We make clamping components for welding, drilling and assembly fixtures, on our own lines and with our own tooling. Our customers want a long-reach pneumatic toggle clamp that bolts to an upright fixture plate and presses the work down from above.

1. It holds 3,400 N at 20 mm ahead of the mounting face. At the far end of its reach, at least 170 mm ahead, it holds 1,000 N.
2. It stays shut under load if the air fails, and opens again on air alone.
3. The arm is level when closed and lifts 79 degrees for loading. Each movement takes a second at most, without a bang at the open end.
4. The pressing point can be set anywhere between those two reaches, and over 20 mm in height. It must not mark finished work.
5. It mounts with four M8 bolts, 35 mm apart across and 21 mm apart in height, through plates up to 20 mm thick.
6. Clamps stand close together above other equipment. Without air fittings, the closed clamp may take 160 mm behind the mounting face, 155 mm below the centre of the bolt pattern, and 115 mm in width.
7. The supply is 6 bar, and 10 bar at most. Ports are G 1/8. Position switches must be possible as an option.
8. It weighs no more than 2.5 kg, as fitters hold it in place with one hand.
9. It works for millions of strokes among spatter, chips and oil mist. Seals can be changed with hand tools.
10. We expect to sell 6,000 a year at a middle price. Cost matters, and tooling is welcome where that number repays it.

**Design reasoning**

**Two loads, one linkage**

I measure from the mounting face and from the centre of the bolt pattern. The bar pivots 58 mm behind the face and 79.5 mm up. The inner load then turns it with 3,400 × 78 = 265 N m. I make the reach 188.5 mm, so the outer load gives 1,000 × 246.5 = 247 N m. The two ratings ask nearly the same of the toggle.

A link presses on the bar 31.5 mm ahead of its pivot, with 265,200 / 31.5 = 8.4 kN. The link hangs from the top of a lever whose own pivot sits low on the base. When closed, the lever's pivot, the link's lower pivot and the top pivot stand almost in line, so this force hardly turns the lever.

The cylinder could lie flat behind the linkage or stand upright under it. With its rod out it is 224 mm long from tie-bolt heads to rod pin, so lying flat it breaks the 160 mm limit. Upright, hung by trunnions on its head, it ends 139 mm behind the face and 136 mm below the bolt centre. It swings 17 degrees during the stroke.

**How far past centre**

The link's lower pivot goes 0.8 mm past the line between the other two. There the link's folded web lands on the bar's top edge, and the load holds it on that stop without air. Play and stretch take about half of the 0.8 mm by my estimate, so less would risk the lock. More would make reopening harder, and the return stroke is the weaker one: (1,257 − 201) mm² × 0.6 MPa = 633 N, against 754 N for closing.

That settles the bore of 40 mm. I estimate that reopening takes up to 590 N, with about 600 N left after seal friction. A 32 mm bore with the same rod returns only 362 N. A 50 mm bore would close against more, but it takes the width to about 113 mm. It could also load the base plates with some 1,000 MPa at 6 bar, close to their yield strength of 1,100 MPa.

At the closed end the thrust acts 59.7 mm from the lever's pivot, its shortest arm of the stroke. That gives 45 N m, or an estimated 37 N m after friction. Opening gives 38 N m before friction. Lifting the bar and spindle, about 0.4 kg, takes 1 N m at most about the bar's pivot, so only the last degrees of closing and the first of opening need the force.

**Plates, bar and pivots**

A solid bar with a milled slot would turn much of its steel into chips. I fold one 20 × 4 mm flat of C45 double round a mandrel. The fold leaves a 10.4 mm slot for an M10 spindle, and the two tails lie together in the linkage. At the link's eye the outer load bends the tails with 215,000 N mm / 467 mm³ = 460 MPa. Soft C45 would yield, so the bar is hardened to 40 HRC, where it yields at about 1,100 MPa.

The base plates and lever cheeks are C45 of the same gauge and hardness, stamped in progressive dies, which 6,000 a year should repay, though that isn't costed yet. Left and right come from one blank, formed opposite ways. The base plates stand 3.2 mm apart at the foot and fork to 8.5 mm to take the bar. Their front edge sweeps into the flange with an 8 mm radius, so that bend and joggle don't cross in the most loaded place. The link is stamped from soft 16MnCr5, folded to an inside radius of 4 mm, milled to width in its slot and case hardened. In DC01, whose core yields at about 350 MPa, it would give way locally from about 2,750 N at the inner place. The core of 16MnCr5 bears at least 600 MPa, which makes 2,750 × 600 / 350 = 4,700 N.

Rivets close the four pivots cheaply, but a soft 7 mm rivet is a poor running face. Each one therefore holds a case-hardened bush of 9.88 mm between the outer plates, and the inner pieces turn on it in greased 10 mm eyes. The pressure there is about 8,419 / (9.88 × 7.7) = 111 MPa.

The two long rivets also bend under the load. From soft wire, which yields at 400 MPa at most, they would give way from about 3,100 N at the inner place. Thicker pivots would make reopening harder, so they stay at 7 mm and are headed from hard-drawn wire that yields at 500 MPa or more. That makes 3,100 × 500 / 400 = 3,900 N.

The bracket is a U of 4 mm S355. Four M8 × 50 bolts pass through the plates' flanges and the bracket's wall, and stand 42 mm out. Their own nuts take 6.8 mm, which leaves 35 mm for a 20 mm plate and the fixture's nuts. The outer load puts 188.5 N m / 21 mm / 2 = 4.5 kN into each bolt of a pair, or 123 MPa.

The spindle is clamped between two saddle washers. Its neoprene tip has only 3 mm of rubber under the steel head, so that it can't flow aside much.

**The air side**

The barrel is drawn aluminium tube, 40 by 48 mm. At 10 bar its wall bears 1 × 20 / 4 = 5 MPa. In steel it would add 0.26 kg and shield the piston's magnet from a switch. Both caps are die cast in A380, with 1 degree of draft, pockets cored to walls of about 3 mm, and machined bores and threads. Four M6 tie bolts reach 18 mm into the head.

The 16 mm rod is chromed C45. It runs in a sintered bronze bush, and an acetal band guides the piston. Seals, guides, magnet and screws are bought.

The stroke is 50.6 mm, which gives the 79 degrees. The bar moves fastest near the open end, so over about the last 13 mm an 8 mm spear on the rod closes a seal in the bottom cap. The trapped air leaves through a 0.8 mm hole, and the piston lands on a nitrile bumper. On closing, 2.4 mm of travel stay free, so that the link's stop lands first.

Both G 1/8 ports face the rear. The hoses need slack for the swing, and the fixture's throttles keep the piston to 300 mm/s.

**Assembly and service**

The link is riveted to the bar, then the bar goes between the base plates, and the lever cheeks go on outside. This linkage is bolted into the bracket before the cylinder fills the space behind the bolt heads. The finished cylinder hangs on two M10 screws with turning sleeves, and an M8 screw pins the rod. Those three screws free it again, and the tie bolts open it for new seals.

**Against the brief**

The model that follows doesn't yet have the change asked for under millions of strokes, which holds up its release.

- Holding force: met by my estimate. The long rivets are the weakest, and yield from about 3,900 N at the inner place. The first samples get a proof load.
- Closing force: at 6 bar I expect the clamp to close against about 2,800 N inside and 900 N at the end. The ratings are for holding.
- Shut without air, open on air: to be tested. The reopening margin is thin, about 10 N between two estimates. Pivot friction and play must be worked out at their worst before release, and if the force falls short, a thinner rod would raise it.
- Level when closed: met, with both of the bar's pivots 79.5 mm up. Opening angle: met, 79 degrees. Time and soft landing: to be tested. The stroke takes 0.17 s at 300 mm/s, plus the cushioning.
- Reach: met, 188.5 mm, and the slot runs back past the inner place, so any place between can be set. Height setting: met, 23 mm; at the inner place 20 mm, over a plate that ends 18 mm above the bolt centre. Marking: to be tested. The thin rubber wears under long use at full force, and is renewed with its spindle.
- Mounting: met for a 20 mm plate, which stands on the clamp's own four nuts or has pockets for them. Ports: met.
- Space: met, with 139 mm behind, 136 mm below and 103 mm across.
- Switches: the magnet is fitted; sensing is to be tested.
- Mass: met by the tally of pieces, 2.1 to 2.2 kg, to be weighed.
- Millions of strokes: missed at the end of the bar, where the spindle nuts should be set for 700 N at most. To bear 1,000 N there, base plates and bar need more section, to be worked out for fatigue within the 0.3 kg that the mass leaves. Stiffer parts keep more of the 0.8 mm past centre under load, and a deeper bar takes from the 23 mm of height setting, so reopening and the spindle's length must be worked out along with them. Further in, life isn't shown either: 3,400 × 46.5 = 158,100 N mm at the link's eye is more than the 700 × 215 = 150,500 N mm allowed at the end, so the new section must suit every place. All places are to be tested among spatter, chips and oil mist, with an eye on the base plates' swept edge.
- Overload: at 10 bar a badly set spindle can bring the base plates to an estimated 1,060 MPa, close to yield, and might bend the long rivets. The clamp's instructions therefore demand a regulator locked at 6 bar ahead of the fixture's valve, which keeps the plates to about 720 MPa. This stays open until the buyer is asked and agrees to it; otherwise base plates and long rivets need more section.
- Seal change: met, with hex keys, spanners and a deep socket for the piston nut.
- Price: not costed. The cost of the pieces, and the share of dies and moulds in it at 6,000 a year, must be worked out.

design.py (build123d, millimetres) builds the pieces and their assembly, and ends with product, the parts list, where each made piece names the folder of its shop programs. Part 1 of 2:

FILE: design.py
"""Pneumatic hold-down toggle clamp: long U-bar, front mounting face, upright 40 mm cylinder on trunnions."""
import math

from build123d import *


# ---- Ratings
HOLDING_FORCE, INNER_REACH = 3400, 20  # N, with the spindle so far ahead of the mounting face that the tip just clears the mounting nuts
OUTER_HOLDING_FORCE = 1000  # N at the end of the long bar: the same load on the pivots
LEVER_TORQUE = 37000  # N mm, an estimate for the working pressure, after friction; the toggle multiplies it in the last few degrees of closing
WORKING_BAR, HIGHEST_BAR = 6, 10  # forces are rated at the first; the cylinder bears the second
OPENING = 79  # degrees that the bar lifts

# ---- Pivots of the closed clamp: (behind the mounting face, above the trunnions)
TRUNNION = Vector(92, 0)
LINK_PIVOT = Vector(26.5, 79.5)
OVER_CENTRE = 1.8  # at the lever pivot: 0.8 at the link pivot, of which play and stretch under the holding force take half
LEVER_PIVOT = Vector(LINK_PIVOT.X - OVER_CENTRE, 38)
LINK_LENGTH = 32
TOP_PIVOT = LINK_PIVOT + Vector(0, LINK_LENGTH)
BAR_CRANK = 31.5
BAR_PIVOT = LINK_PIVOT + Vector(BAR_CRANK, 0)
LEAN = 10  # of the cylinder, top forward
ROD_OUT = 90  # trunnions to rod pin
ROD_PIN = TRUNNION + Vector(0, ROD_OUT).rotate(Axis.Z, LEAN)

# ---- Bracket and mounting face
BRACKET_WIDTH, BRACKET_HEIGHT, BRACKET_SHEET = 65, 42, 4
BRACKET_BEND = 3.2  # 0.8 x the plate, its least inside radius
BOLT_ACROSS, BOLT_UP = 35, 21  # four M8 bolts
BOLT_D, BOLT_HOLE, BOLT_LENGTH = 8, 8.5, 50

# ---- Linkage: all of one gauge
SHEET, BEND = 4, 6  # C45 strip bends at 1.5 x its thickness
BASE_ANGLE, BAR_ANGLE, LEVER_ANGLE = 21, 16, 23  # of the joggles
EYE, RIVET_D = 10, 7  # reamed: the eyes turn, greased, on hardened bushes, which the rivets hold between the outer plates
PIVOT_BUSH_D = EYE - 0.12  # the least that quench and zinc leave running
BAR_PLAY, LEVER_PLAY = 0.4, 0.6  # along the bushes: more than the folded bar (0.3) and the folded link (0.45) scatter in width
SLIP = 0.1  # end room at the spacer and under the rod pin's head
TAIL_IN = 0.05  # middle plane to the inner faces of the bar's tails
FORK_IN = TAIL_IN + SHEET + BAR_PLAY / 2  # the same for the base plates, and for the link as folded
LEVER_IN = FORK_IN + SHEET + LEVER_PLAY / 2  # the same for the lever's eyes
BASE_IN = 1.6  # the same for the base plates' feet, inside the bracket
FLANGE_REACH, FLANGE_CORNER = 25, 3
RELIEF_FLOOR, RELIEF_RADIUS, RELIEF_RISE = 17, 8, (13.5, 17)  # the scoop between flange and plate, where bend and joggle would cross
BASE_FRONT = BRACKET_SHEET + SHEET + BEND
BASE_WAIST, BASE_WAIST_RADIUS, BASE_SHOULDER = (BASE_FRONT + 0.4, 29), 14, (11, 40)
BASE_BACK, BASE_KNEE = 43, 36
BASE_HEEL, BASE_HIP = 24, 5  # the foot's unloaded corner is cut off between these
BASE_EYE_RADIUS, BASE_CORNER, BASE_KNEE_RADIUS = 9, 4, 25
BASE_JOGGLE, BASE_JOGGLE_RADIUS = 23, 7.5
BAR_DEPTH, BAR_SLOT = 20, 10.4
BAR_LENGTH, BAR_NECK = 256.5, 61  # from its pivot to the nose, and to where the legs are set in
BAR_BEND = BAR_SLOT / 2  # one mandrel forms the nose and the joggles
LINK_RADIUS, LINK_BEND, LINK_WEB_TOP, LINK_CORNER = 8.5, SHEET, 26, 0.8  # soft 16MnCr5 strip bends at its thickness
LINK_WEB = LINK_RADIUS + LINK_BEND + SHEET  # front of the web, ahead of the pivots
LINK_ROOM, LINK_SLOT_CORNER = 0.3, 1  # beside the short bush: the slot is milled after folding, so that bush and bar always go in
LINK_SLOT, LINK_SLOT_DEPTH = 2 * FORK_IN + LINK_ROOM, 2 * LINK_RADIUS + LINK_SLOT_CORNER
LEVER_RADIUS, LEVER_CROTCH, LEVER_RISE = 8.5, 6, 3
LEVER_FOOT, LEVER_EAR = 14.5, 8.5  # flat lengths from the pivots to the joggles
RIVET_SHANK = RIVET_D - 0.15  # as headed; setting swells it to fill the holes
RIVET_HEAD, RIVET_HEAD_HEIGHT, RIVET_RIM = 12, 2.4, 0.5
SPACER_D, SPACER_BORE, SPACER_LENGTH = 12, EYE, 2 * FORK_IN - SLIP

# ---- Spindle
SPINDLE_REACH = 188.5  # ahead of the mounting face
SPINDLE_D, SPINDLE_LENGTH, SPINDLE_POINT, SPINDLE_ABOVE = 10, 77.5, 0.5, 21.5
SPINDLE_BLANK, SPINDLE_NECK, SPINDLE_HEAD, SPINDLE_HEAD_HEIGHT, SPINDLE_HEAD_EDGE = 9, 8.5, 15, 4.5, 1.5  # inside the tip
TIP_PAD = 3  # neoprene of 85 Shore A under the head: bonded and thin, it can't flow aside under the holding force
TIP_TOP, TIP_WAIST, TIP_FOOT = 13.5, 9, -SPINDLE_HEAD_HEIGHT - TIP_PAD  # heights from the spindle's shoulder
TIP_TOP_D, TIP_D, TIP_FOOT_D, TIP_EDGE = 12, 22, 16, 1
SADDLE_LENGTH, SADDLE_SHEET, SADDLE_BEND = 21, 2, 1
SADDLE_LIP, SADDLE_ANGLE = 3, 100  # the lips are folded past square, to close on the bar's flanks
SADDLE_HOLE, SADDLE_CORNER = 10.2, 1.5
SADDLE_BACK = BAR_SLOT + 2 * SHEET - 0.4  # flat between the bends

# ---- Cylinder
BORE, BARREL_D, BARREL_LENGTH = 40, 48, 92
BARREL_LEAD, BARREL_LEAD_DEPTH = 0.5, 1.2  # lead-in for the seals
CAP_SIDE, CAP_CORNER, CAP_HEIGHT, HEAD_HEIGHT = 50, 1, 20, 28
NOSE_D, NOSE_HEIGHT = 32.6, 5
TRUNNION_DEPTH = 16  # barrel seat to trunnion axis
TIE_SQUARE, TIE_D, TIE_LENGTH, TIE_SHANK, TIE_THREAD = 39, 6, 130, 5.3, 36
TIE_HOLE, TIE_TAP_DRILL, TIE_TAP_DEPTH = 6.6, 5, 20
DRAFT, CORE_DRAFT = 1, 2
CAST_WALL, CAST_FLOOR, TIE_BOSS, RIB = 3, 3, 10, 15  # cored pockets
POCKET_CORNER, POCKET_FLOOR_RADIUS, BOSS_BLEND = 2, 0.9, 0.8
SPIGOT_D, SPIGOT_HEIGHT, SPIGOT_LEAD = BORE - 0.1, 6, 0.5
RING_BORE, RING_CORD, RING_ROOT, RING_GROOVE, RING_AT = 36.5, 2, 36.8, 2.7, 2.8  # barrel O-rings
BUMPER_SEAT, BUMPER_SEAT_DEPTH, BUMPER_D, BUMPER_THICK = 32, 3, 32.8, 5  # nitrile of 90 Shore A
CHAMBER_D, CHAMBER_DEPTH = 22, 12  # round the rod, in the head
CAP_HUB, RIB_CORE_WIDTH, RIB_CORE_LENGTH, RIB_CORE_DEPTH = 18, 5, 10, 6  # the small core lies under the port's passage
# Air cushion of the opening stroke: the rod's spear shuts the well of the bottom cap, and the trapped air leaves by the bleed hole
WELL_D, WELL_DEPTH = 9.5, 16.5
SPEAR_D, SPEAR_DEPTH, SPEAR_LEAD = 8, 14.5, 1.5  # the depth is that of its tip under the barrel seat, with the clamp open
CUSHION_D, CUSHION_WIDTH, CUSHION_TOP = 11.6, 3.3, 1.5  # groove of the cushion seal, which lets the closing air by
BLEED_D, BLEED_AT, BLEED_MOUTH, BLEED_MOUTH_DEPTH = 0.8, 10.5, 5, 6.5  # its mouth is cored
PORT_D, PORT_PITCH, PORT_DRILL = 9.73, 0.907, 8.8  # G 1/8 (ISO 228), on the rear faces
PORT_AT, PORT_TAP_DEPTH, PORT_DRILL_DEPTH, PORT_PASSAGE = 8.5, 9, 10.5, 5
PORT_SEAT, PORT_SEAT_DEPTH = 15, 0.5  # spot face for the fitting's sealing ring (ISO 1179)
BUSH_D, BUSH_LENGTH, ROD_CLEARANCE = 20, 12, 16.5
GLAND_D, GLAND_WIDTH, GLAND_LIP, GLAND_MOUTH = 22, 5.5, 2, 18  # groove of the rod seal
PAD_WIDTH, PAD_FACE, PAD_STOCK = 18, BRACKET_WIDTH / 2 - BRACKET_SHEET - 0.5, 0.8  # trunnion pads
PAD_CORE_WIDTH, PAD_CORE_HEIGHT, PAD_CORE_DEPTH, PAD_CORE_AT = 11, 4.5, 13.5, 5.7
TRUNNION_SCREW, TRUNNION_LENGTH, TRUNNION_DRILL = 10, 25, 8.5
TRUNNION_TAP_DEPTH, TRUNNION_DRILL_DEPTH = 13.8, 16.2
TRUNNION_HOLE, SLEEVE_D, SLEEVE_BORE, SLEEVE_LENGTH = 15, 14.9, 10.2, 5
COLLAR_D, COLLAR_LENGTH, LOCK_WASHER = 16.5, 7, 1.5

# ---- Rod and piston
STROKE = 50.6  # from closed to the bottom bumper; 2.4 more are left beyond closed, so that the link's stop always lands first
ROD_SIZE, ROD_D = 16, 15.94  # 16 f8 once it is chromed
ROD_TOP, ROD_FLATS, ROD_FLAT_LENGTH, ROD_LEAD = 8.5, 12, 14, 1
ROD_RAMP = 30  # degrees at which the flats run out, so that the rod seal slides over them
ROD_EYE, EYE_SLEEVE_D, EYE_SLEEVE_BORE = 11, 10.9, 8.2
EYE_SLEEVE_LENGTH = 2 * LEVER_IN + SHEET + SLIP  # from the right cheek out through the left one
PIN_D, PIN_HOLE, PIN_LENGTH = 8, 8.15, 35
STUB_D, STUB_LENGTH, STUD_D, STUD_PITCH, STUD_END = 11.96, 9.5, 10, 1.5, 25.5
RELIEF_D, RELIEF_WIDTH = 7.7, 2.5
PISTON_D, PISTON_LENGTH, PISTON_BORE, PISTON_WEB, NUT_POCKET = 39.5, 23, 12, 10, 24
CUP_ROOT, CUP_GROOVE, CUP_LAND, CUP_HEIGHT = 32, 3.5, 2.25, 3  # piston seals
BAND_ROOT, BAND_GROOVE, MAGNET_ROOT, MAGNET_GROOVE = 37, 7, 30, 4
STUB_RING_CORD, STUB_RING_ROOT, STUB_RING_GROOVE = 1.5, 14.3, 2.1
LIP_PRELOAD = 0.3  # of each seal lip
BREAK = 0.3  # lead-in of holes, bushes and pins

# ---- Worked out from the sizes
BUMPER_TOP = SPIGOT_HEIGHT - BUMPER_SEAT_DEPTH + BUMPER_THICK
CAP_SEAT = -TRUNNION_DEPTH - BARREL_LENGTH  # along the cylinder, from the trunnions
CAP_FOOT = CAP_SEAT - CAP_HEIGHT
PISTON_TOP = CAP_SEAT + BUMPER_TOP + STROKE + PISTON_LENGTH
ROD_LENGTH = ROD_OUT - PISTON_TOP  # eye to shoulder
SPEAR_END = PISTON_LENGTH + BUMPER_TOP + SPEAR_DEPTH  # shoulder to tip
NOSE_END = -HEAD_HEIGHT - NOSE_HEIGHT
TIE_PLACES = [(i * TIE_SQUARE / 2, j * TIE_SQUARE / 2) for i in (-1, 1) for j in (-1, 1)]
BOLT_PLACES = [(i * BOLT_ACROSS / 2, j * BOLT_UP / 2) for i in (-1, 1) for j in (-1, 1)]
HEIGHT = -Vector(-TIE_SQUARE / 2 - 5, CAP_FOOT - TIE_D).rotate(Axis.Z, LEAN).Y  # of the trunnions above the floor
UPPER_ARM, REAR_ARM = TOP_PIVOT - LEVER_PIVOT, ROD_PIN - LEVER_PIVOT
LEVER_MIDDLE = (UPPER_ARM.normalized() + REAR_ARM.normalized()).normalized()
BASE_STEP = (FORK_IN - BASE_IN, SHEET, BASE_JOGGLE_RADIUS, BASE_ANGLE)  # rise, sheet, inside radius and angle of a joggle
LEVER_STEP = (LEVER_RISE, SHEET, BEND, LEVER_ANGLE)
# Each joggle of the lever: where it starts and the way it runs
LEVER_JOGGLES = [(LEVER_MIDDLE * LEVER_FOOT, LEVER_MIDDLE),
                 *[(arm - arm.normalized() * LEVER_EAR, -arm.normalized()) for arm in (UPPER_ARM, REAR_ARM)]]

# Standard fasteners by thread size
NUT_SIZES = {8: (13, 6.8), 10: (16, 8.4)}  # ISO 4032: across flats, height
BOLT_HEAD = (13, 5.3)  # ISO 4017 M8: the same
CAP_SCREW_SIZES = {6: (10, 5), 8: (13, 6), 10: (16, 8)}  # ISO 4762: head, key
SUNK = (Align.CENTER, Align.CENTER, Align.MAX)
STANDING = (Align.CENTER, Align.CENTER, Align.MIN)


# ---- Sketch helpers
def left_of(way):
    return Vector(-way.Y, way.X).normalized()


def tangent_point(point, centre, radius, side):
    """Where a line from the point touches the circle, on its left (1) or right (-1) side."""
    away = Vector(point) - centre
    return centre + away.normalized().rotate(Axis.Z, -side * math.degrees(math.acos(radius / away.length))) * radius


def bent_section(corners, thickness, radius, plane=Plane.XY):
    """The section of a bent strip, from the corners of its centre line and the inside radius."""
    with BuildSketch(plane) as section:
        with BuildLine():
            FilletPolyline(*corners, radius=radius + thickness / 2)
        trace(line_width=thickness)
    return section.sketch


def half_section(*corners, rounded=(), radius=0):
    """The (radius, z) outline of a round piece; the corners listed in rounded get the radius."""
    with BuildSketch(Plane.XZ) as section:
        Polygon(*corners, align=None)
        if rounded:
            fillet([section.vertices().sort_by_distance(corner)[0] for corner in rounded], radius)
    return section.sketch


def joggle_slope(rise, sheet, radius, degrees):
    """The straight length between the two bends of a joggle."""
    angle = math.radians(degrees)
    return (rise - (2 * radius + sheet) * (1 - math.cos(angle))) / math.sin(angle)


def joggled(outline, start, way, rise, sheet, radius, degrees):
    """Sheet of this outline that lies on z = 0 and steps up by rise beyond start: its underside, trimmed and thickened."""
    far, plane = 150, Plane(start, x_dir=way, z_dir=-left_of(way))
    with BuildLine() as underside:
        Line((-far, 0), (0, 0))
        up = JernArc((0, 0), (1, 0), radius + sheet, degrees)
        slope = PolarLine(up @ 1, joggle_slope(rise, sheet, radius, degrees), degrees)
        down = JernArc(slope @ 1, slope % 1, radius, -degrees)
        Line(down @ 1, (far, rise))
    window = Solid.extrude(outline.face().moved(Pos(0, 0, -1)), (0, 0, far))
    strips = [Face.extrude(plane.offset(-far) * edge, plane.z_dir * 2 * far) for edge in underside.edges()]
    return [Solid.thicken(skin, math.copysign(sheet, skin.normal_at().Z)) for strip in strips for skin in (strip & window).faces()]


def pin_hole(d, depth):
    """A hole with a lead-in, as a cutter that enters at z = 0."""
    return revolve(half_section((0, 0), (d / 2 + BREAK, 0), (d / 2, -BREAK), (d / 2, -depth), (0, -depth)))


# ---- Bracket and linkage: x to the rear, y up, z toward the left side
def make_bracket():
    cheek, wall, end = (BRACKET_WIDTH - BRACKET_SHEET) / 2, BRACKET_SHEET / 2, TRUNNION.X + BRACKET_HEIGHT / 2
    section = bent_section([(end, cheek), (wall, cheek), (wall, -cheek), (end, -cheek)], BRACKET_SHEET, BRACKET_BEND, Plane.XZ)
    bearing = pin_hole(TRUNNION_HOLE, BRACKET_SHEET)
    with BuildPart() as bracket:
        extrude(section, BRACKET_HEIGHT / 2, both=True)
        with BuildSketch():
            SlotCenterPoint((0, 0), TRUNNION, BRACKET_HEIGHT)
        extrude(amount=BRACKET_WIDTH, both=True, mode=Mode.INTERSECT)
        with Locations(*[Pos(TRUNNION) * Rot(turn, 0, 0) * Pos(0, 0, BRACKET_WIDTH / 2) for turn in (0, 180)]):
            add(bearing, mode=Mode.SUBTRACT)
        with BuildSketch(Plane.YZ):
            with GridLocations(BOLT_UP, BOLT_ACROSS, 2, 2):
                Circle(BOLT_HOLE / 2)
        extrude(amount=BRACKET_SHEET, mode=Mode.SUBTRACT)
    return bracket.part


def base_outline():
    """The plate from the side, with its bend: the front edge sweeps down into the flange, so that no notch lies where the load is highest."""
    foot, knee = -BRACKET_HEIGHT / 2, (BASE_BACK, BASE_KNEE)
    front, back = tangent_point(BASE_SHOULDER, BAR_PIVOT, BASE_EYE_RADIUS, 1), tangent_point(knee, BAR_PIVOT, BASE_EYE_RADIUS, -1)
    with BuildSketch() as outline:
        with BuildLine():
            FilletPolyline((0, foot), (BASE_HEEL, foot), (BASE_BACK, BASE_HIP), knee, back, radius=(BASE_CORNER, BASE_KNEE_RADIUS, BASE_KNEE_RADIUS))
            TangentArc(back, front, tangent=back - Vector(knee))
            FilletPolyline(front, BASE_SHOULDER, BASE_WAIST, (BASE_WAIST[0], RELIEF_FLOOR), (0, RELIEF_FLOOR), radius=(BASE_CORNER, BASE_WAIST_RADIUS, RELIEF_RADIUS))
            Line((0, RELIEF_FLOOR), (0, foot))
        make_face()
    return outline.sketch


def flange_outline():
    """The flange's flat, beyond the bend: (across, up)."""
    root, half = BASE_IN + SHEET + BEND, BRACKET_HEIGHT / 2
    with BuildSketch() as outline:
        with BuildLine():
            FilletPolyline((root, -half), (FLANGE_REACH, -half), (FLANGE_REACH, half), (RELIEF_RISE[1], half), (RELIEF_RISE[0], RELIEF_FLOOR), (root, RELIEF_FLOOR),
                           radius=FLANGE_CORNER)
            Line((root, RELIEF_FLOOR), (root, -half))
        make_face()
    return outline.sketch


def base_plate(hand):
    """hand: 1 left, -1 right. The two stand side by side in the bracket, and fork above it to take the bar."""
    outline, outer = base_outline(), BEND + SHEET
    bend_zone = Pos(BASE_FRONT, BASE_JOGGLE) * Rectangle(BASE_FRONT, 2 * BRACKET_HEIGHT, align=Align.MAX)
    plate = joggled(outline - bend_zone, Vector(0, BASE_JOGGLE), Vector(0, 1), *BASE_STEP)
    heel = Plane.XZ.offset(BRACKET_HEIGHT) * Edge.make_circle(outer, Plane((BASE_FRONT, outer)), 180, 270)
    skin = (Face.extrude(heel, (0, BRACKET_HEIGHT + BASE_JOGGLE, 0)) & Solid.extrude(outline.face().moved(Pos(0, 0, -1)), (0, 0, 2 * outer))).face()
    bend = Solid.thicken(skin, math.copysign(SHEET, skin.normal_at().Z))
    flange = Plane((BRACKET_SHEET, 0, 0), x_dir=(0, 0, 1), z_dir=(-1, 0, 0)) * flange_outline()
    holes = [pin_hole(size, FORK_IN + SHEET).moved(Pos(at)) for at, size in ((LEVER_PIVOT, EYE), (BAR_PIVOT, RIVET_D))]
    with BuildPart() as base:
        extrude(flange, SHEET, dir=(1, 0, 0))
        with BuildSketch(Plane.YZ):
            with Locations((-BOLT_UP / 2, BOLT_ACROSS / 2), (BOLT_UP / 2, BOLT_ACROSS / 2)):
                Circle(BOLT_HOLE / 2)
        extrude(amount=BASE_FRONT, mode=Mode.SUBTRACT)
        with Locations((0, 0, BASE_IN)):
            add([bend, *plate])
        with Locations((0, 0, FORK_IN + SHEET)):
            add(holes, mode=Mode.SUBTRACT)
        if hand < 0:
            mirror(about=Plane.XY, mode=Mode.REPLACE)
    return base.part


def make_left_base_plate():
    return base_plate(1)


def make_right_base_plate():
    return base_plate(-1)


def make_bar():
    """One flat bar folded double: the slot takes the spindle, and the two tails lie together in the linkage."""
    leg, tail, nose = (BAR_SLOT + SHEET) / 2, TAIL_IN + SHEET / 2, -BAR_LENGTH + SHEET + BAR_BEND
    angle = math.radians(BAR_ANGLE)
    neck = -BAR_NECK + (BAR_BEND + SHEET / 2) * math.tan(angle / 2)
    with BuildSketch(Plane.XZ) as strip:
        with BuildLine():
            FilletPolyline((nose, leg), (neck, leg), (neck + (leg - tail) / math.tan(angle), tail), (BAR_DEPTH / 2, tail), radius=BAR_BEND + SHEET / 2)
            mirror(about=Plane.XZ)
            TangentArc((nose, leg), (nose, -leg), tangent=(-1, 0))
        trace(line_width=SHEET)
    section = strip.sketch
    eye = pin_hole(EYE, 2 * (TAIL_IN + SHEET))
    with BuildPart() as bar:
        extrude(section, BAR_DEPTH / 2, both=True)
        with BuildSketch():
            SlotCenterPoint((-BAR_LENGTH, 0), (0, 0), BAR_DEPTH)
        extrude(amount=BAR_DEPTH, both=True, mode=Mode.INTERSECT)
        with Locations((0, 0, TAIL_IN + SHEET), (-BAR_CRANK, 0, TAIL_IN + SHEET)):
            add(eye, mode=Mode.SUBTRACT)
    return bar.part


def make_link():
    """Two cheeks and a folded web, whose lower edge lands on the bar as the lock stop."""
    cheek, web, outside = FORK_IN + SHEET / 2, -LINK_WEB + SHEET / 2, FORK_IN + SHEET
    section = bent_section([(LINK_WEB, cheek), (web, cheek), (web, -cheek), (LINK_WEB, -cheek)], SHEET, LINK_BEND, Plane.XZ)
    holes = [pin_hole(EYE, 2 * outside).moved(Pos(0, LINK_LENGTH)), pin_hole(RIVET_D, 2 * outside)]
    with BuildPart() as link:
        extrude(section, 2 * LINK_LENGTH, both=True)
        with BuildSketch() as outline:
            SlotCenterPoint((0, LINK_LENGTH / 2), (0, 0), 2 * LINK_RADIUS)
            with Locations((0, LINK_WEB_TOP)):
                Rectangle(2 * LINK_WEB, LINK_WEB_TOP - BAR_DEPTH / 2, align=Align.MAX)
            fillet([outline.vertices().sort_by_distance((-LINK_RADIUS, y))[0] for y in (BAR_DEPTH / 2, LINK_WEB_TOP)], LINK_CORNER)
        extrude(amount=2 * outside, both=True, mode=Mode.INTERSECT)
        with BuildSketch(Plane.XZ):
            with Locations((LINK_RADIUS - LINK_SLOT_DEPTH, 0)):
                RectangleRounded(2 * LINK_SLOT_DEPTH, LINK_SLOT, LINK_SLOT_CORNER, align=(Align.MIN, Align.CENTER))
        extrude(amount=2 * LINK_LENGTH, both=True, mode=Mode.SUBTRACT)
        with Locations((0, 0, outside)):
            add(holes, mode=Mode.SUBTRACT)
    return link.part


def lever_outline():
    up, rear = left_of(UPPER_ARM) * LEVER_RADIUS, left_of(REAR_ARM) * LEVER_RADIUS
    crotch = LEVER_MIDDLE * (LEVER_RADIUS / LEVER_MIDDLE.dot(left_of(REAR_ARM)))
    with BuildSketch() as outline:
        with BuildLine():
            TangentArc(up, -rear, tangent=-UPPER_ARM)
            Line(-rear, REAR_ARM - rear)
            TangentArc(REAR_ARM - rear, REAR_ARM + rear, tangent=REAR_ARM)
            FilletPolyline(REAR_ARM + rear, crotch, UPPER_ARM - up, radius=LEVER_CROTCH)
            TangentArc(UPPER_ARM - up, UPPER_ARM + up, tangent=UPPER_ARM)
            Line(UPPER_ARM + up, up)
        make_face()
    return outline.sketch


def lever_cheek(hand):
    """A V whose middle is pressed outward, clear of the heads of the link and bar rivets. hand: 1 left, -1 right."""
    middle, ears = lever_outline(), []
    for start, way in LEVER_JOGGLES[1:]:
        ear = Plane(start, x_dir=way, z_dir=(0, 0, 1)) * Rectangle(5 * LEVER_EAR, 3 * LEVER_RADIUS)
        ears += joggled(middle & ear, start, way, *LEVER_STEP)
        middle -= ear
    foot = joggled(middle, *LEVER_JOGGLES[0], *LEVER_STEP)
    holes = [pin_hole(size, SHEET).moved(Pos(at)) for at, size in lever_holes(hand)]
    with BuildPart() as lever:
        add(foot + ears)
        if hand < 0:
            mirror(about=Plane.XY, mode=Mode.REPLACE)
        with Locations((0, 0, SHEET if hand > 0 else 0)):
            add(holes, mode=Mode.SUBTRACT)
    return lever.part


def lever_holes(hand):
    return [(Vector(), RIVET_D), (UPPER_ARM, RIVET_D), (REAR_ARM, ROD_EYE if hand > 0 else PIN_HOLE)]


def make_left_lever():
    return lever_cheek(1)


def make_right_lever():
    return lever_cheek(-1)


def rivet_head(face, way):
    with BuildSketch(Plane.XZ) as dome:
        with BuildLine():
            crown, rim = (0, face + way * RIVET_HEAD_HEIGHT), (RIVET_HEAD / 2, face + way * RIVET_RIM)
            Polyline(crown, (0, face), (RIVET_HEAD / 2, face), rim)
            TangentArc(crown, rim, tangent=(1, 0))
        make_face()
    return dome.sketch


def rivet_stem(outside, tail):
    """(radius, z) as headed, from the tail's end to the head."""
    shank, end = RIVET_SHANK / 2, -outside - tail
    return [(0, end), (shank - BREAK, end), (shank, end + BREAK), (shank, outside)]


def pivot_rivet(inside, tail=0):
    """It holds two plates, which stand inside from the middle plane, and swells tight in the bush between them. With tail: as headed."""
    outside = inside + SHEET
    stem = rivet_stem(outside, tail) if tail else [(0, -outside), (RIVET_D / 2, -outside), (RIVET_D / 2, outside)]
    sections = [half_section(*stem, (0, outside)), rivet_head(outside, 1)] + ([] if tail else [rivet_head(-outside, -1)])
    with BuildPart() as rivet:
        for section in sections:
            revolve(section)
    return rivet.part


def make_long_rivet():
    return pivot_rivet(LEVER_IN)


def make_short_rivet():
    return pivot_rivet(FORK_IN)


def plain_bush(outside, bore, length):
    with BuildPart() as bush:
        Cylinder(outside / 2, length, align=STANDING)
        Hole(bore / 2)
        chamfer(bush.edges().filter_by(GeomType.CIRCLE), BREAK)
    return bush.part


def make_long_bush():
    """Between the lever's cheeks; the base plates or the link turn on it."""
    return plain_bush(PIVOT_BUSH_D, RIVET_D, 2 * LEVER_IN)


def make_short_bush():
    """Between the base plates or the link's cheeks; it keeps the bar's two tails in line, and sets their side play."""
    return plain_bush(PIVOT_BUSH_D, RIVET_D, 2 * FORK_IN)


def make_spacer():
    return plain_bush(SPACER_D, SPACER_BORE, SPACER_LENGTH)


def make_eye_sleeve():
    """It goes in through the left cheek and the rod's eye, which turns on it; the rod pin clamps it to the right cheek."""
    return plain_bush(EYE_SLEEVE_D, EYE_SLEEVE_BORE, EYE_SLEEVE_LENGTH)


def make_trunnion_sleeve():
    """Clamped to the head by its screw, it turns in the bracket's cheek."""
    with BuildPart() as sleeve:
        Cylinder(SLEEVE_D / 2, SLEEVE_LENGTH, align=SUNK)
        Cylinder(COLLAR_D / 2, COLLAR_LENGTH, align=STANDING)
        Hole(SLEEVE_BORE / 2)
        rims = sleeve.edges().filter_by(GeomType.CIRCLE).group_by(Axis.Z)
        chamfer(rims[0] + rims[-1], BREAK)
    return sleeve.part


# ---- Spindle set: z up
def make_spindle():
    blank, thread, head = SPINDLE_BLANK / 2, SPINDLE_D / 2, SPINDLE_HEAD / 2
    section = half_section((0, -SPINDLE_HEAD_HEIGHT), (head, -SPINDLE_HEAD_HEIGHT), (head, 0), (blank, 0), (blank, SPINDLE_NECK),
                           (thread, SPINDLE_NECK), (thread, SPINDLE_LENGTH - SPINDLE_POINT), (thread - SPINDLE_POINT, SPINDLE_LENGTH), (0, SPINDLE_LENGTH))
    with BuildPart() as spindle:
        revolve(section)
        fillet(spindle.edges().filter_by(GeomType.CIRCLE).filter_by(lambda e: e.radius > thread + 1), SPINDLE_HEAD_EDGE)
    return spindle.part


def tip_envelope():
    section = half_section((0, TIP_FOOT), (TIP_FOOT_D / 2, TIP_FOOT), (TIP_D / 2, TIP_WAIST), (TIP_TOP_D / 2, TIP_TOP), (0, TIP_TOP))
    with BuildPart() as tip:
        revolve(section)
        fillet(tip.edges().sort_by(Axis.Z)[0], TIP_EDGE)
    return tip.part


def make_tip():
    envelope, spindle = tip_envelope(), make_spindle()
    with BuildPart() as tip:
        add(envelope)
        add(spindle, mode=Mode.SUBTRACT)
    return tip.part


def make_saddle_washer():
    run = (SADDLE_BEND + SADDLE_SHEET / 2) * math.tan(math.radians(SADDLE_ANGLE / 2))
    corner = Vector(SADDLE_BACK / 2 + run, SADDLE_SHEET / 2)
    end = corner + Vector(run + SADDLE_LIP, 0).rotate(Axis.Z, -SADDLE_ANGLE)
    section = bent_section([(-end.X, end.Y), (-corner.X, corner.Y), corner, end], SADDLE_SHEET, SADDLE_BEND, Plane.YZ)
    with BuildPart() as saddle:
        extrude(section, SADDLE_LENGTH / 2, both=True)
        fillet(saddle.edges().filter_by(GeomType.LINE).filter_by(lambda e: e.length < SADDLE_LIP - 0.5).group_by(Axis.Z)[0], SADDLE_CORNER)
        Hole(SADDLE_HOLE / 2)
    return saddle.part


# ---- Cylinder: each cap has its barrel seat on z = 0, its spigot toward +z and its port toward +x
def cored_pockets(height, floor, hub, ribs):
    """What the die's cores leave open between wall, hub, tie bosses and ribs (length, width, x), down to floor under the barrel seat."""
    mouth = Plane.XY.offset(-height)
    with BuildSketch(mouth) as pockets:
        Rectangle(CAP_SIDE - 2 * CAST_WALL, CAP_SIDE - 2 * CAST_WALL)
        Circle(hub / 2, mode=Mode.SUBTRACT)
        with Locations(*TIE_PLACES):
            Circle(TIE_BOSS / 2, mode=Mode.SUBTRACT)
        for length, width, x in ribs:
            with Locations((x, 0)):
                Rectangle(length, width, mode=Mode.SUBTRACT)
        fillet(pockets.vertices(), POCKET_CORNER)
    cores = []
    for pocket in pockets.sketch.faces():
        with BuildPart() as core:
            extrude(pocket, height - floor)
            draft(core.faces().filter_by(Plane.XY, reverse=True), mouth, CORE_DRAFT)
            fillet(core.edges().group_by(Axis.Z)[-1], POCKET_FLOOR_RADIUS)
        cores.append(core.part)
    return cores


PORT_RIB = (CAP_SIDE / 2, RIB, CAP_SIDE / 4)
TRUNNION_RIB = (RIB, CAP_SIDE, 0)


def bottom_cap_block():
    """The die-cast square, cored out from below."""
    pockets = cored_pockets(CAP_HEIGHT, CAST_FLOOR, CAP_HUB, [PORT_RIB])
    with BuildPart() as cap:
        with BuildSketch():
            RectangleRounded(CAP_SIDE, CAP_SIDE, CAP_CORNER)
        extrude(amount=-CAP_HEIGHT, taper=DRAFT)
        add(pockets, mode=Mode.SUBTRACT)
        with BuildSketch(Plane((BLEED_AT, 0, -CAP_HEIGHT))):
            SlotOverall(RIB_CORE_LENGTH, RIB_CORE_WIDTH, rotation=90)
        extrude(amount=RIB_CORE_DEPTH, taper=CORE_DRAFT, mode=Mode.SUBTRACT)
    return cap.part


def head_block():
    """The die-cast square with its nose and its two trunnion pads, cored out from above round a low boss for the port."""
    front, rear = sorted(cored_pockets(HEAD_HEIGHT, CAST_FLOOR, NOSE_D, [TRUNNION_RIB]), key=lambda core: core.center().X)
    with BuildPart() as rear_core:
        add(rear)
        with BuildSketch(Plane.YZ) as boss:
            Trapezoid(RIB + 1, PORT_AT + RIB / 2, 90 - CORE_DRAFT, rotation=180, align=(Align.CENTER, Align.MIN))
            fillet(boss.vertices().group_by(Axis.Y)[0], RIB / 3)
        extrude(amount=CAP_SIDE, mode=Mode.SUBTRACT)
        fillet(rear_core.edges(Select.NEW), BOSS_BLEND)
    with BuildPart() as head:
        with BuildSketch() as outline:
            Rectangle(CAP_SIDE, CAP_SIDE)
            Rectangle(PAD_WIDTH, 2 * (PAD_FACE + PAD_STOCK))
            fillet(outline.vertices(), CAP_CORNER)
        extrude(amount=-HEAD_HEIGHT)
        draft(head.faces().filter_by(Plane.XY, reverse=True), Plane.XY, -DRAFT)
        add([front, rear_core.part], mode=Mode.SUBTRACT)
        with Locations(Location((0, 0, -HEAD_HEIGHT), (180, 0, 0))):
            Cone(NOSE_D / 2, NOSE_D / 2 - BREAK, NOSE_HEIGHT, align=STANDING)
    return head.part


def pad_core(side, behind=0):
    """The flat core that each slide carries under the trunnion hole, from so far behind the pad's face."""
    grow = 2 * behind * math.tan(math.radians(CORE_DRAFT))
    with BuildPart() as core:
        with BuildSketch(Plane((0, side * (PAD_FACE + behind), -PAD_CORE_AT), x_dir=(1, 0, 0), z_dir=(0, -side, 0))):
            SlotOverall(PAD_CORE_WIDTH + grow, PAD_CORE_HEIGHT + grow)
        extrude(amount=PAD_CORE_DEPTH + behind, taper=CORE_DRAFT)
    return core.part


def spigot_section():
    """The ring that centres the barrel, with its O-ring groove and the seat of the bumper."""
    rim, root, seat = SPIGOT_D / 2, RING_ROOT / 2, BUMPER_SEAT / 2
    low, high, floor = RING_AT - RING_GROOVE / 2, RING_AT + RING_GROOVE / 2, SPIGOT_HEIGHT - BUMPER_SEAT_DEPTH
    return half_section((0, 0), (rim, 0), (rim, low), (root, low), (root, high), (rim, high), (rim, SPIGOT_HEIGHT - SPIGOT_LEAD),
                        (rim - SPIGOT_LEAD, SPIGOT_HEIGHT), (seat + BREAK, SPIGOT_HEIGHT), (seat, SPIGOT_HEIGHT - BREAK), (seat, floor), (0, floor))


def drill_point(d):
    return d / 2 / math.tan(math.radians(59))


def passage_depth(room):
    return (CAP_SIDE - room) / 2 + 2


def port_cutter(room):
    """G 1/8 (ISO 228), and the passage on into the middle room of this diameter."""
    thread, drill, passage = PORT_D / 2, PORT_DRILL / 2, PORT_PASSAGE / 2
    cone_end = -PORT_DRILL_DEPTH - drill_point(PORT_DRILL - PORT_PASSAGE)
    section = half_section((0, 0), (PORT_SEAT / 2, 0), (PORT_SEAT / 2, -PORT_SEAT_DEPTH), (thread, -PORT_SEAT_DEPTH), (thread, -PORT_TAP_DEPTH),
                           (drill, -PORT_TAP_DEPTH), (drill, -PORT_DRILL_DEPTH), (passage, cone_end), (passage, -passage_depth(room)), (0, -passage_depth(room)))
    return revolve(section).moved(Location((CAP_SIDE / 2, 0, -PORT_AT), (0, 90, 0)))


def make_bottom_cap():
    block, spigot, port = bottom_cap_block(), spigot_section(), port_cutter(WELL_D)
    well, groove, under, floor = WELL_D / 2, CUSHION_D / 2, CUSHION_TOP - CUSHION_WIDTH, SPIGOT_HEIGHT - BUMPER_SEAT_DEPTH
    bores = half_section((0, floor), (well + BREAK, floor), (well, floor - BREAK), (well, CUSHION_TOP), (groove, CUSHION_TOP), (groove, under), (well, under),
                         (well, -WELL_DEPTH), (0, -WELL_DEPTH))
    mouth, jet = BLEED_MOUTH / 2, BLEED_D / 2
    narrow = mouth - BLEED_MOUTH_DEPTH * math.tan(math.radians(CORE_DRAFT))
    bleed = half_section((0, 0), (mouth, 0), (narrow, -BLEED_MOUTH_DEPTH), (jet, -BLEED_MOUTH_DEPTH), (jet, -floor - PORT_AT), (0, -floor - PORT_AT))
    bleed_hole = revolve(bleed).moved(Pos(BLEED_AT, 0, floor))
    with BuildPart() as cap:
        add(block)
        revolve(spigot)
        revolve(bores, mode=Mode.SUBTRACT)
        add([port, bleed_hole], mode=Mode.SUBTRACT)
        with Locations(*TIE_PLACES):
            Hole(TIE_HOLE / 2)
    return cap.part


def make_head():
    block, spigot, port, cores = head_block(), spigot_section(), port_cutter(CHAMBER_D), [pad_core(side, 1) for side in (-1, 1)]
    tie_thread, trunnion_thread = pin_hole(TIE_D, TIE_TAP_DEPTH), pin_hole(TRUNNION_SCREW, TRUNNION_TAP_DEPTH)
    shoulder, gland = -CHAMBER_DEPTH - BUSH_LENGTH, NOSE_END + GLAND_LIP
    bores = half_section((0, SPIGOT_HEIGHT), (CHAMBER_D / 2, SPIGOT_HEIGHT), (CHAMBER_D / 2, -CHAMBER_DEPTH + 1), (BUSH_D / 2, -CHAMBER_DEPTH),
                         (BUSH_D / 2, shoulder), (ROD_CLEARANCE / 2, shoulder), (ROD_CLEARANCE / 2, gland + GLAND_WIDTH), (GLAND_D / 2, gland + GLAND_WIDTH),
                         (GLAND_D / 2, gland), (GLAND_MOUTH / 2, gland), (GLAND_MOUTH / 2, NOSE_END), (0, NOSE_END))
    with BuildPart() as head:
        add(block)
        Box(2 * CAP_SIDE, 2 * PAD_FACE, 2 * CAP_SIDE, mode=Mode.INTERSECT)
        revolve(spigot)
        revolve(bores, mode=Mode.SUBTRACT)
        add([port, *cores], mode=Mode.SUBTRACT)
        with Locations(*TIE_PLACES):
            add(tie_thread, mode=Mode.SUBTRACT)
            Hole(TIE_TAP_DRILL / 2)
        with Locations(*[Location((0, side * PAD_FACE, -TRUNNION_DEPTH), (-side * 90, 0, 0)) for side in (-1, 1)]):
            add(trunnion_thread, mode=Mode.SUBTRACT)
            Cylinder(TRUNNION_DRILL / 2, TRUNNION_DRILL_DEPTH, align=SUNK, mode=Mode.SUBTRACT)
    return head.part


def make_barrel():
    bore, lead, outside = BORE / 2, BORE / 2 + BARREL_LEAD, BARREL_D / 2
    section = half_section((lead, 0), (outside, 0), (outside, BARREL_LENGTH), (lead, BARREL_LENGTH), (bore, BARREL_LENGTH - BARREL_LEAD_DEPTH), (bore, BARREL_LEAD_DEPTH))
    with BuildPart() as barrel:
        revolve(section)
    return barrel.part


def make_rod():
    shoulder = -ROD_LENGTH
    rod_r, stub, stud, relief, end = ROD_D / 2, STUB_D / 2, STUD_D / 2, RELIEF_D / 2, shoulder - STUD_END
    step, spear, tip = shoulder - STUB_LENGTH, SPEAR_D / 2, shoulder - SPEAR_END
    section = half_section((0, ROD_TOP), (rod_r - ROD_LEAD / 2, ROD_TOP), (rod_r, ROD_TOP - ROD_LEAD), (rod_r, shoulder), (stub, shoulder), (stub, step + ROD_LEAD),
                           (stub - ROD_LEAD / 2, step), (relief, step), (relief, step - RELIEF_WIDTH), (stud, step - RELIEF_WIDTH), (stud, end + stud - spear),
                           (spear, end), (spear, tip + SPEAR_LEAD), (spear - SPEAR_LEAD / 2, tip), (0, tip))
    flat, ramp = ROD_FLATS / 2, (ROD_SIZE - ROD_FLATS) / 2 / math.tan(math.radians(ROD_RAMP))
    with BuildPart() as rod:
        revolve(section)
        with BuildSketch(Plane.YZ):
            Polygon((flat, ROD_TOP), (flat, -ROD_FLAT_LENGTH), (ROD_SIZE / 2, -ROD_FLAT_LENGTH - ramp), (ROD_SIZE / 2, ROD_TOP), align=None)
            mirror(about=Plane.YZ)
        extrude(amount=ROD_SIZE, both=True, mode=Mode.SUBTRACT)
        with Locations(Plane.XZ):
            Hole(ROD_EYE / 2)
    return rod.part


# Grooves of the piston: middle (below its top face), width, root diameter
PISTON_GROOVES = [(CUP_LAND + CUP_GROOVE / 2, CUP_GROOVE, CUP_ROOT), (PISTON_LENGTH / 2, BAND_GROOVE, BAND_ROOT),
                  (PISTON_LENGTH / 2, MAGNET_GROOVE, MAGNET_ROOT), (PISTON_LENGTH - CUP_LAND - CUP_GROOVE / 2, CUP_GROOVE, CUP_ROOT)]


def make_piston():
    with BuildPart() as piston:
        Cylinder(PISTON_D / 2, PISTON_LENGTH, align=SUNK)
        Hole(PISTON_BORE / 2)
        chamfer(piston.edges().filter_by(GeomType.CIRCLE), BREAK)
        with Locations((0, 0, -PISTON_WEB)):
            Cylinder(NUT_POCKET / 2, PISTON_LENGTH, align=SUNK, mode=Mode.SUBTRACT)
        with Locations((0, 0, -PISTON_WEB / 2)):
            Cylinder(STUB_RING_ROOT / 2, STUB_RING_GROOVE, mode=Mode.SUBTRACT)
        with BuildSketch(Plane.XZ):
            for middle, width, root in PISTON_GROOVES:
                with Locations((root / 2, -middle)):
                    Rectangle(BORE / 2, width, align=(Align.MIN, Align.CENTER))
        revolve(mode=Mode.SUBTRACT)
    return piston.part


def ring(outside, bore, height, gap=0):
    with BuildPart() as part:
        Cylinder(outside / 2, height, align=STANDING)
        Hole(bore / 2)
        if gap:
            Box(outside, gap, height, align=(Align.MIN, Align.CENTER, Align.MIN), mode=Mode.SUBTRACT)
    return part.part


def make_bumper():
    return ring(BUMPER_D, CHAMBER_D, BUMPER_THICK)


# ---- Bought parts
def lip_seal_corners(inner, outer, height, lip=0.9, preload=LIP_PRELOAD):
    """A U-cup with its heel on z = 0 and both lips, as moulded, toward +z."""
    middle = (inner + outer) / 2
    return [(inner + 0.15, 0), (outer - 0.15, 0), (outer + preload, height - 0.5), (outer, height), (outer - lip, height), (middle + 0.3, height / 2),
            (middle - 0.3, height / 2), (inner + lip, height), (inner, height), (inner - preload, height - 0.5)]


def make_piston_seal():
    section = half_section(*lip_seal_corners(CUP_ROOT / 2, BORE / 2, CUP_HEIGHT))
    with BuildPart() as seal:
        revolve(section)
    return seal.part


def make_rod_seal():
    rod = ROD_SIZE / 2
    cup = half_section(*lip_seal_corners(rod, GLAND_D / 2, GLAND_WIDTH - 0.5))
    wiper = half_section((rod + 0.15, 0), (rod - 0.15, -GLAND_LIP), (rod + 0.3, -GLAND_LIP), (GLAND_MOUTH / 2 - 0.1, 0))
    with BuildPart() as seal:
        revolve(cup)
        revolve(wiper)
    return seal.part


def make_cushion_seal():
    """Its lip faces the piston: it seals on the spear against the trapped air, and lifts for the air from the port."""
    section = half_section(*lip_seal_corners(SPEAR_D / 2, CUSHION_D / 2, CUSHION_WIDTH - 0.2, lip=0.45, preload=0.15))
    with BuildPart() as seal:
        revolve(section)
    return seal.part


def make_rod_bush():
    return plain_bush(BUSH_D + 0.05, ROD_SIZE + 0.02, BUSH_LENGTH)


def make_wear_band():
    return ring(BORE - 0.06, BAND_ROOT, BAND_GROOVE - 0.2, gap=1.5)


def make_magnet_ring():
    return ring(BAND_ROOT - 0.4, MAGNET_ROOT, MAGNET_GROOVE - 0.1, gap=0.5)


def o_ring(bore, cord):
    with BuildPart() as part:
        Torus((bore + cord) / 2, cord / 2)
    return part.part


def cap_screw(d, length, shank=None, thread=None):
    head, key = CAP_SCREW_SIZES[d]
    with BuildPart() as screw:
        Cylinder(head / 2, d, align=STANDING)
        chamfer(screw.edges().sort_by(Axis.Z)[-1], d / 12)
        Cylinder((shank or d) / 2, length, align=SUNK)
        if shank:
            with Locations((0, 0, -length)):
                Cylinder(d / 2, thread, align=STANDING)
        chamfer(screw.edges().sort_by(Axis.Z)[0], 0.6)
        with BuildSketch(Plane.XY.offset(d)):
            RegularPolygon(key / 2, 6, major_radius=False)
        extrude(amount=-0.55 * d, mode=Mode.SUBTRACT)
    return screw.part


def hexagon(flats, height):
    corner, bevel = flats / math.sqrt(3) + 0.05, flats / 16
    blank = half_section((0, 0), (flats / 2 - 0.1, 0), (corner, bevel), (corner, height - bevel), (flats / 2 - 0.1, height), (0, height))
    with BuildPart() as part:
        with BuildSketch():
            RegularPolygon(flats / 2, 6, major_radius=False)
        extrude(amount=height)
        revolve(blank, mode=Mode.INTERSECT)
    return part.part


def make_mounting_bolt():
    """ISO 4017 M8, threaded up to the head, which lies inside the bracket"""
    head = hexagon(*BOLT_HEAD)
    with BuildPart() as bolt:
        Cylinder(BOLT_D / 2, BOLT_LENGTH, align=SUNK)
        chamfer(bolt.edges().sort_by(Axis.Z)[0], 0.6)
        add(head)
    return bolt.part


def hex_nut(d, insert=0):
    flats, height = NUT_SIZES[d]
    blank = hexagon(flats, height)
    with BuildPart() as nut:
        add(blank)
        if insert:
            with Locations((0, 0, height)):
                Cone(0.47 * flats, 0.4 * flats, insert, align=STANDING)
        Hole(d / 2)
    return nut.part


# ---- Motion
def turned(point, about, degrees):
    return about + (point - about).rotate(Axis.Z, degrees)


def corner_angle(a, b, opposite):
    return math.degrees(math.acos((a * a + b * b - opposite * opposite) / (2 * a * b)))


def heading(way):
    return math.degrees(math.atan2(way.Y, way.X))


def swings(drawn_in):
    """Degrees that trunnion, lever, link (on the lever) and bar turn backward when the rod is drawn in so far."""
    base = TRUNNION - LEVER_PIVOT
    lever = heading(REAR_ARM) - heading(base) - corner_angle(REAR_ARM.length, base.length, ROD_OUT - drawn_in)
    pin, top = turned(ROD_PIN, LEVER_PIVOT, -lever), turned(TOP_PIVOT, LEVER_PIVOT, -lever)
    bar = 180 - heading(top - BAR_PIVOT) - corner_angle(BAR_CRANK, (top - BAR_PIVOT).length, LINK_LENGTH)
    link = 90 - heading(top - turned(LINK_PIVOT, BAR_PIVOT, -bar)) - lever
    return 90 + LEAN - heading(pin - TRUNNION), lever, link, bar

if __name__ == "__main__":
    side = Location((0, 0, HEIGHT), (90, 0, 0))  # the plane of the linkage
    cylinder = Location((TRUNNION.X, 0, HEIGHT), (0, -LEAN, 0))
    head = cylinder * Location((0, 0, -TRUNNION_DEPTH), (180, 0, 0))
    cap = cylinder * Pos(0, 0, CAP_SEAT)
    piston = cylinder * Pos(0, 0, PISTON_TOP)
    bar_top = Pos(-SPINDLE_REACH, 0, HEIGHT + BAR_PIVOT.Y + BAR_DEPTH / 2)
    bar_faces = [bar_top, bar_top * Location((0, 0, -BAR_DEPTH), (180, 0, 0))]
    spindle = bar_top * Pos(0, 0, SPINDLE_ABOVE - SPINDLE_LENGTH)
    pads = [side * Pos(TRUNNION) * Rot(turn, 0, 0) * Pos(0, 0, PAD_FACE + SLEEVE_LENGTH) for turn in (0, 180)]
    studs = [Location((0, y, HEIGHT + z), (0, 90, 0)) for y, z in BOLT_PLACES]
    flip = Rot(180, 0, 0)

    long_rivet, short_rivet, saddle_washer, trunnion_sleeve = make_long_rivet(), make_short_rivet(), make_saddle_washer(), make_trunnion_sleeve()
    long_bush, short_bush = make_long_bush(), make_short_bush()
    mounting_bolt, nut_m8, nut_m10, bumper, piston_seal = make_mounting_bolt(), hex_nut(8), hex_nut(10), make_bumper(), make_piston_seal()
    trunnion_screw, lock_washer = cap_screw(TRUNNION_SCREW, TRUNNION_LENGTH), ring(16, 10.5, LOCK_WASHER)
    tie_bolt, barrel_ring = cap_screw(TIE_D, TIE_LENGTH, TIE_SHANK, TIE_THREAD), o_ring(RING_BORE, RING_CORD)

    assembly = Compound(children=[
        side * make_bracket(),  # Bracket-1
        side * make_left_base_plate(),  # Left base plate-1
        side * make_right_base_plate(),  # Right base plate-1
        *[at * Pos(0, 0, BRACKET_SHEET + SHEET) * mounting_bolt for at in studs],  # Mounting bolt
        *[at * flip * nut_m8 for at in studs],  # Mounting nut
        side * Pos(BAR_PIVOT) * make_bar(),  # Bar-1
        side * Pos(LINK_PIVOT) * make_link(),  # Link-1
        side * Pos(LEVER_PIVOT) * Pos(0, 0, LEVER_IN) * make_left_lever(),  # Left lever-1
        side * Pos(LEVER_PIVOT) * Pos(0, 0, -LEVER_IN) * make_right_lever(),  # Right lever-1
        *[side * Pos(at) * long_rivet for at in (LEVER_PIVOT, TOP_PIVOT)],  # Long rivet
        *[side * Pos(at) * short_rivet for at in (BAR_PIVOT, LINK_PIVOT)],  # Short rivet
        *[side * Pos(at) * Pos(0, 0, -LEVER_IN) * long_bush for at in (LEVER_PIVOT, TOP_PIVOT)],  # Long bush
        *[side * Pos(at) * Pos(0, 0, -FORK_IN) * short_bush for at in (BAR_PIVOT, LINK_PIVOT)],  # Short bush
        side * Pos(LEVER_PIVOT) * Pos(0, 0, -SPACER_LENGTH / 2) * make_spacer(),  # Spacer-1
        side * Pos(ROD_PIN) * Pos(0, 0, -LEVER_IN) * make_eye_sleeve(),  # Eye sleeve-1
        side * Pos(ROD_PIN) * Pos(0, 0, EYE_SLEEVE_LENGTH - LEVER_IN) * cap_screw(PIN_D, PIN_LENGTH),  # Rod pin-1
        side * Pos(ROD_PIN) * flip * Pos(0, 0, LEVER_IN + SHEET) * hex_nut(8, insert=2.4),  # Rod pin nut-1
        spindle * make_spindle(),  # Spindle-1
        spindle * make_tip(),  # Tip-1
        *[at * saddle_washer for at in bar_faces],  # Saddle washer
        *[at * Location((0, 0, SADDLE_SHEET), (0, 0, 30)) * nut_m10 for at in bar_faces],  # Spindle nut
        *[at * trunnion_sleeve for at in pads],  # Trunnion sleeve
        *[at * Pos(0, 0, COLLAR_LENGTH) * lock_washer for at in pads],  # Lock washer
        *[at * Pos(0, 0, COLLAR_LENGTH + LOCK_WASHER) * trunnion_screw for at in pads],  # Trunnion screw
        head * make_head(),  # Head-1
        head * Pos(0, 0, -CHAMBER_DEPTH - BUSH_LENGTH) * make_rod_bush(),  # Rod bush-1
        head * Pos(0, 0, NOSE_END + GLAND_LIP) * make_rod_seal(),  # Rod seal-1
        cap * make_barrel(),  # Barrel-1
        cap * make_bottom_cap(),  # Bottom cap-1
        cap * Pos(0, 0, CUSHION_TOP - CUSHION_WIDTH) * make_cushion_seal(),  # Cushion seal-1
        *[at * Pos(0, 0, RING_AT) * barrel_ring for at in (head, cap)],  # Barrel O-ring
        *[at * Pos(0, 0, BUMPER_TOP - BUMPER_THICK) * bumper for at in (head, cap)],  # Bumper
        *[cylinder * Pos(x, y, CAP_FOOT) * flip * tie_bolt for x, y in TIE_PLACES],  # Tie bolt
        cylinder * Pos(0, 0, ROD_OUT) * make_rod(),  # Rod-1
        piston * make_piston(),  # Piston-1
        piston * Pos(0, 0, -PISTON_WEB / 2) * o_ring(PISTON_BORE - 0.5, STUB_RING_CORD),  # Piston O-ring-1
        *[piston * Pos(0, 0, -PISTON_LENGTH / 2) * Rot(turn, 0, 0) * Pos(0, 0, PISTON_LENGTH / 2 - CUP_LAND - CUP_GROOVE) * piston_seal for turn in (0, 180)],  # Piston seal
        piston * Pos(0, 0, -(PISTON_LENGTH + MAGNET_GROOVE - 0.1) / 2) * make_magnet_ring(),  # Magnet ring-1
        piston * Pos(0, 0, -(PISTON_LENGTH + BAND_GROOVE - 0.2) / 2) * make_wear_band(),  # Wear band-1
        piston * Pos(0, 0, -PISTON_WEB) * flip * ring(20, 10.5, 2),  # Piston washer-1
        piston * Pos(0, 0, -PISTON_WEB - 2) * flip * hex_nut(STUD_D, insert=3),  # Piston nut-1
    ])

    def point(place, x=0, y=0, z=0):
        return [round(v, 3) for v in (place * Pos(x, y, z)).position]

    def pivot(at):
        return point(side, at.X, at.Y)

    def made(name, material, finish, **more):
        return {name: {"folder": name.lower().replace(" ", "_"), "material": material, "finish": finish, **more}}

    def copies(name, count):
        return [f"{name}-{k + 1}" for k in range(count)]

    def put(names, way, travel=60, **more):
        return {"put": [names] if isinstance(names, str) else names, "from": list(way), "travel": travel, **more}

    ACROSS, LEFT, RIGHT, UP, DOWN, FRONT, REAR = (0, 1, 0), (0, -1, 0), (0, 1, 0), (0, 0, 1), (0, 0, -1), (-1, 0, 0), (1, 0, 0)
    OUTWARD = Vector(0, 0, 1).rotate(Axis.Y, -LEAN)
    trunnion_swing, lever_swing, link_swing, bar_swing = swings(STROKE)
    bar_dip = min(swings(step / 10)[3] for step in range(50))  # at dead centre the bar lies a little lower than when it is locked
    area = math.pi * BORE ** 2 / 4
    thrust = round(area * WORKING_BAR / 10)
    taper = math.radians(BAR_ANGLE)
    throat = BAR_NECK - BAR_BEND * math.tan(taper / 2) + (SPINDLE_D - BAR_SLOT * math.cos(taper)) / 2 / math.sin(taper)  # pivot to the spindle, where the legs close on it
    slot_travel = (BAR_LENGTH - SHEET - SPINDLE_D / 2 - BAR_PIVOT.X - SPINDLE_REACH, SPINDLE_REACH + BAR_PIVOT.X - throat)
    inner_place = [-INNER_REACH, 0, HEIGHT + BAR_PIVOT.Y - BAR_DEPTH / 2]

    # Supply: filtered air from a regulator locked at 6 bar (10 at most ahead of it), through the fixture's 5/2 valve, whose exhaust throttles hold the piston to 300 mm/s.
    # The bottom cap's port closes it (754 N), the head's port opens it (633 N). It has no electrics; the piston's magnet serves optional switches.
    # The air cushion brakes the last 13 mm of the opening stroke, where the bar is fastest; on closing, the toggle itself slows the bar.
    # At 6 bar the toggle closes against 2800 N at the inner reach, 1800 N at 40 further out and 900 N at the outermost place; against more, it stalls.
    # Base plates and bar then bear 720 MPa at most, and 1060 at 10 bar, of a yield strength of 1100.
    # The spindle's two nuts set the clamping force: for millions of strokes, at the outermost place, to 700 N at most.
    # Bar and linkage are open, and the fixture guards them.
    # Tightening in N m: tie bolts 5, rod pin 8, trunnion screws 12, spindle nuts 15, piston nut and mounting nuts 20.
    product = {
        "name": "Pneumatic vertical toggle clamp, long bar, 40 mm bore",
        "yearly": 6000,
        "pieces": {
            **made("Bracket", "structural steel S355", "black paint"),  # S355MC cold-forming strip
            # Base plates, bar and levers are formed soft, then hardened and tempered to 40 HRC; link and bushes are case hardened. What is hard and plated is baked.
            **made("Left base plate", "steel C45", "zinc steel"),
            **made("Right base plate", "steel C45", "zinc steel"),
            **made("Bar", "steel C45", "zinc steel"),
            **made("Link", "case-hardening steel 16MnCr5", "zinc steel"),
            **made("Left lever", "steel C45", "zinc steel"),
            **made("Right lever", "steel C45", "zinc steel"),
            **made("Long rivet", "bolt steel 23MnB4", "zinc steel", set=True),  # headed from hard-drawn wire that yields at 500 MPa or more
            **made("Short rivet", "bolt steel 23MnB4", "zinc steel", set=True),
            **made("Long bush", "case-hardening steel 16MnCr5", "blackened steel"),
            **made("Short bush", "case-hardening steel 16MnCr5", "blackened steel"),
            **made("Spacer", "free-cutting steel 11SMnPb30", "zinc steel"),
            **made("Eye sleeve", "alloy steel 42CrMo4", "blackened steel"),
            **made("Trunnion sleeve", "alloy steel 42CrMo4", "blackened steel"),
            **made("Spindle", "bolt steel 23MnB4", "zinc steel"),
            **made("Tip", "rubber CR", "black rubber"),
            **made("Saddle washer", "steel DC01", "zinc steel"),
            **made("Head", "aluminium A380", "black paint"),
            **made("Bottom cap", "aluminium A380", "black paint"),
            **made("Barrel", "aluminium 6063-T6", "#dcdcdc anodised aluminium"),
            **made("Rod", "steel C45", "chrome"),
            **made("Piston", "aluminium 6061-T6", "aluminium"),
            **made("Bumper", "rubber NBR", "black rubber"),
            "Mounting bolt": {"bought": f"ISO4017 M{BOLT_D}x{BOLT_LENGTH}", "finish": "zinc steel"},
            "Mounting nut": {"bought": "ISO4032 M8", "finish": "zinc steel"},
            "Spindle nut": {"bought": "ISO4032 M10", "finish": "zinc steel"},
            "Rod pin": {"bought": f"ISO4762 M8x{PIN_LENGTH}", "finish": "blackened steel"},
            "Rod pin nut": {"bought": "ISO7040 M8", "finish": "zinc steel"},
            "Trunnion screw": {"bought": f"ISO4762 M10x{TRUNNION_LENGTH}", "finish": "blackened steel"},
            "Lock washer": {"bought": "ribbed lock washer VS 10, 10.5 x 16 x 1.5", "material": "spring steel", "finish": "zinc steel", "grams": 1.3},
            "Tie bolt": {"bought": f"socket head cap screw M6 x {TIE_LENGTH}, 8.8, rolled thread, nickel plated", "material": "bolt steel 23MnB4", "finish": "nickel", "grams": 27,
                         "threads": [{"male": True, "d": TIE_D, "pitch": 1, "from": [0, 0, TIE_THREAD - TIE_LENGTH], "to": [0, 0, -TIE_LENGTH]}]},
            "Piston washer": {"bought": "ISO7089 M10"},
            "Piston nut": {"bought": "ISO7040 M10"},
            "Rod bush": {"bought": "oil-filled sintered bronze bush 16 x 20 x 12, ISO 2795", "material": "sintered bronze", "finish": "bronze", "grams": 9},
            "Rod seal": {"bought": "pneumatic rod seal with wiper 16 x 22 x 5, NBR", "material": "rubber NBR", "finish": "black rubber", "grams": 1},
            "Piston seal": {"bought": "pneumatic U-cup piston seal 40 x 32 x 3, NBR", "material": "rubber NBR", "finish": "black rubber", "grams": 1.3},
            "Cushion seal": {"bought": "pneumatic cushioning seal with check valve 8 x 11.6 x 3.3, NBR", "material": "rubber NBR", "finish": "black rubber", "grams": 0.2},
            "Wear band": {"bought": "split piston guide ring 40 x 37 x 6.8, acetal", "material": "acetal (POM)", "finish": "white plastic", "grams": 2, "flexible": True},
            "Magnet ring": {"bought": "split rubber-bonded ferrite piston magnet 36.6 x 30 x 3.9", "material": "rubber NBR", "finish": "dark brown rubber", "grams": 5},
            "Barrel O-ring": {"bought": f"ORING {RING_BORE}x{RING_CORD}", "material": "rubber NBR"},
            "Piston O-ring": {"bought": f"ORING {PISTON_BORE - 0.5}x{STUB_RING_CORD}", "material": "rubber NBR"},
        },
        "bodies": {
            "frame": ["Bracket-1", "Left base plate-1", "Right base plate-1", "Short rivet-1", "Short bush-1", "Spacer-1", *copies("Mounting bolt", 4), *copies("Mounting nut", 4)],
            "cylinder": ["Head-1", "Rod bush-1", "Rod seal-1", "Barrel-1", "Bottom cap-1", "Cushion seal-1", *copies("Barrel O-ring", 2), *copies("Bumper", 2), *copies("Tie bolt", 4),
                         *copies("Trunnion sleeve", 2), *copies("Lock washer", 2), *copies("Trunnion screw", 2)],
            "rod": ["Rod-1", "Piston-1", "Piston O-ring-1", *copies("Piston seal", 2), "Magnet ring-1", "Wear band-1", "Piston washer-1", "Piston nut-1"],
            "lever": ["Left lever-1", "Right lever-1", *copies("Long rivet", 2), *copies("Long bush", 2), "Eye sleeve-1", "Rod pin-1", "Rod pin nut-1"],
            "link": ["Link-1", "Short rivet-2", "Short bush-2"],
            "bar": ["Bar-1"],
            "spindle": ["Spindle-1", "Tip-1", *copies("Saddle washer", 2), *copies("Spindle nut", 2)],
        },
        "joins": [
            ["Short rivet-1", "Right base plate-1", "stake"], ["Short rivet-2", "Link-1", "stake"],
            ["Long rivet-1", "Right lever-1", "stake"], ["Long rivet-2", "Right lever-1", "stake"],
            ["Tip-1", "Spindle-1", "overmould"], ["Rod bush-1", "Head-1", "press"],
            ["Bumper-1", "Head-1", "press"], ["Bumper-2", "Bottom cap-1", "press"],
        ],
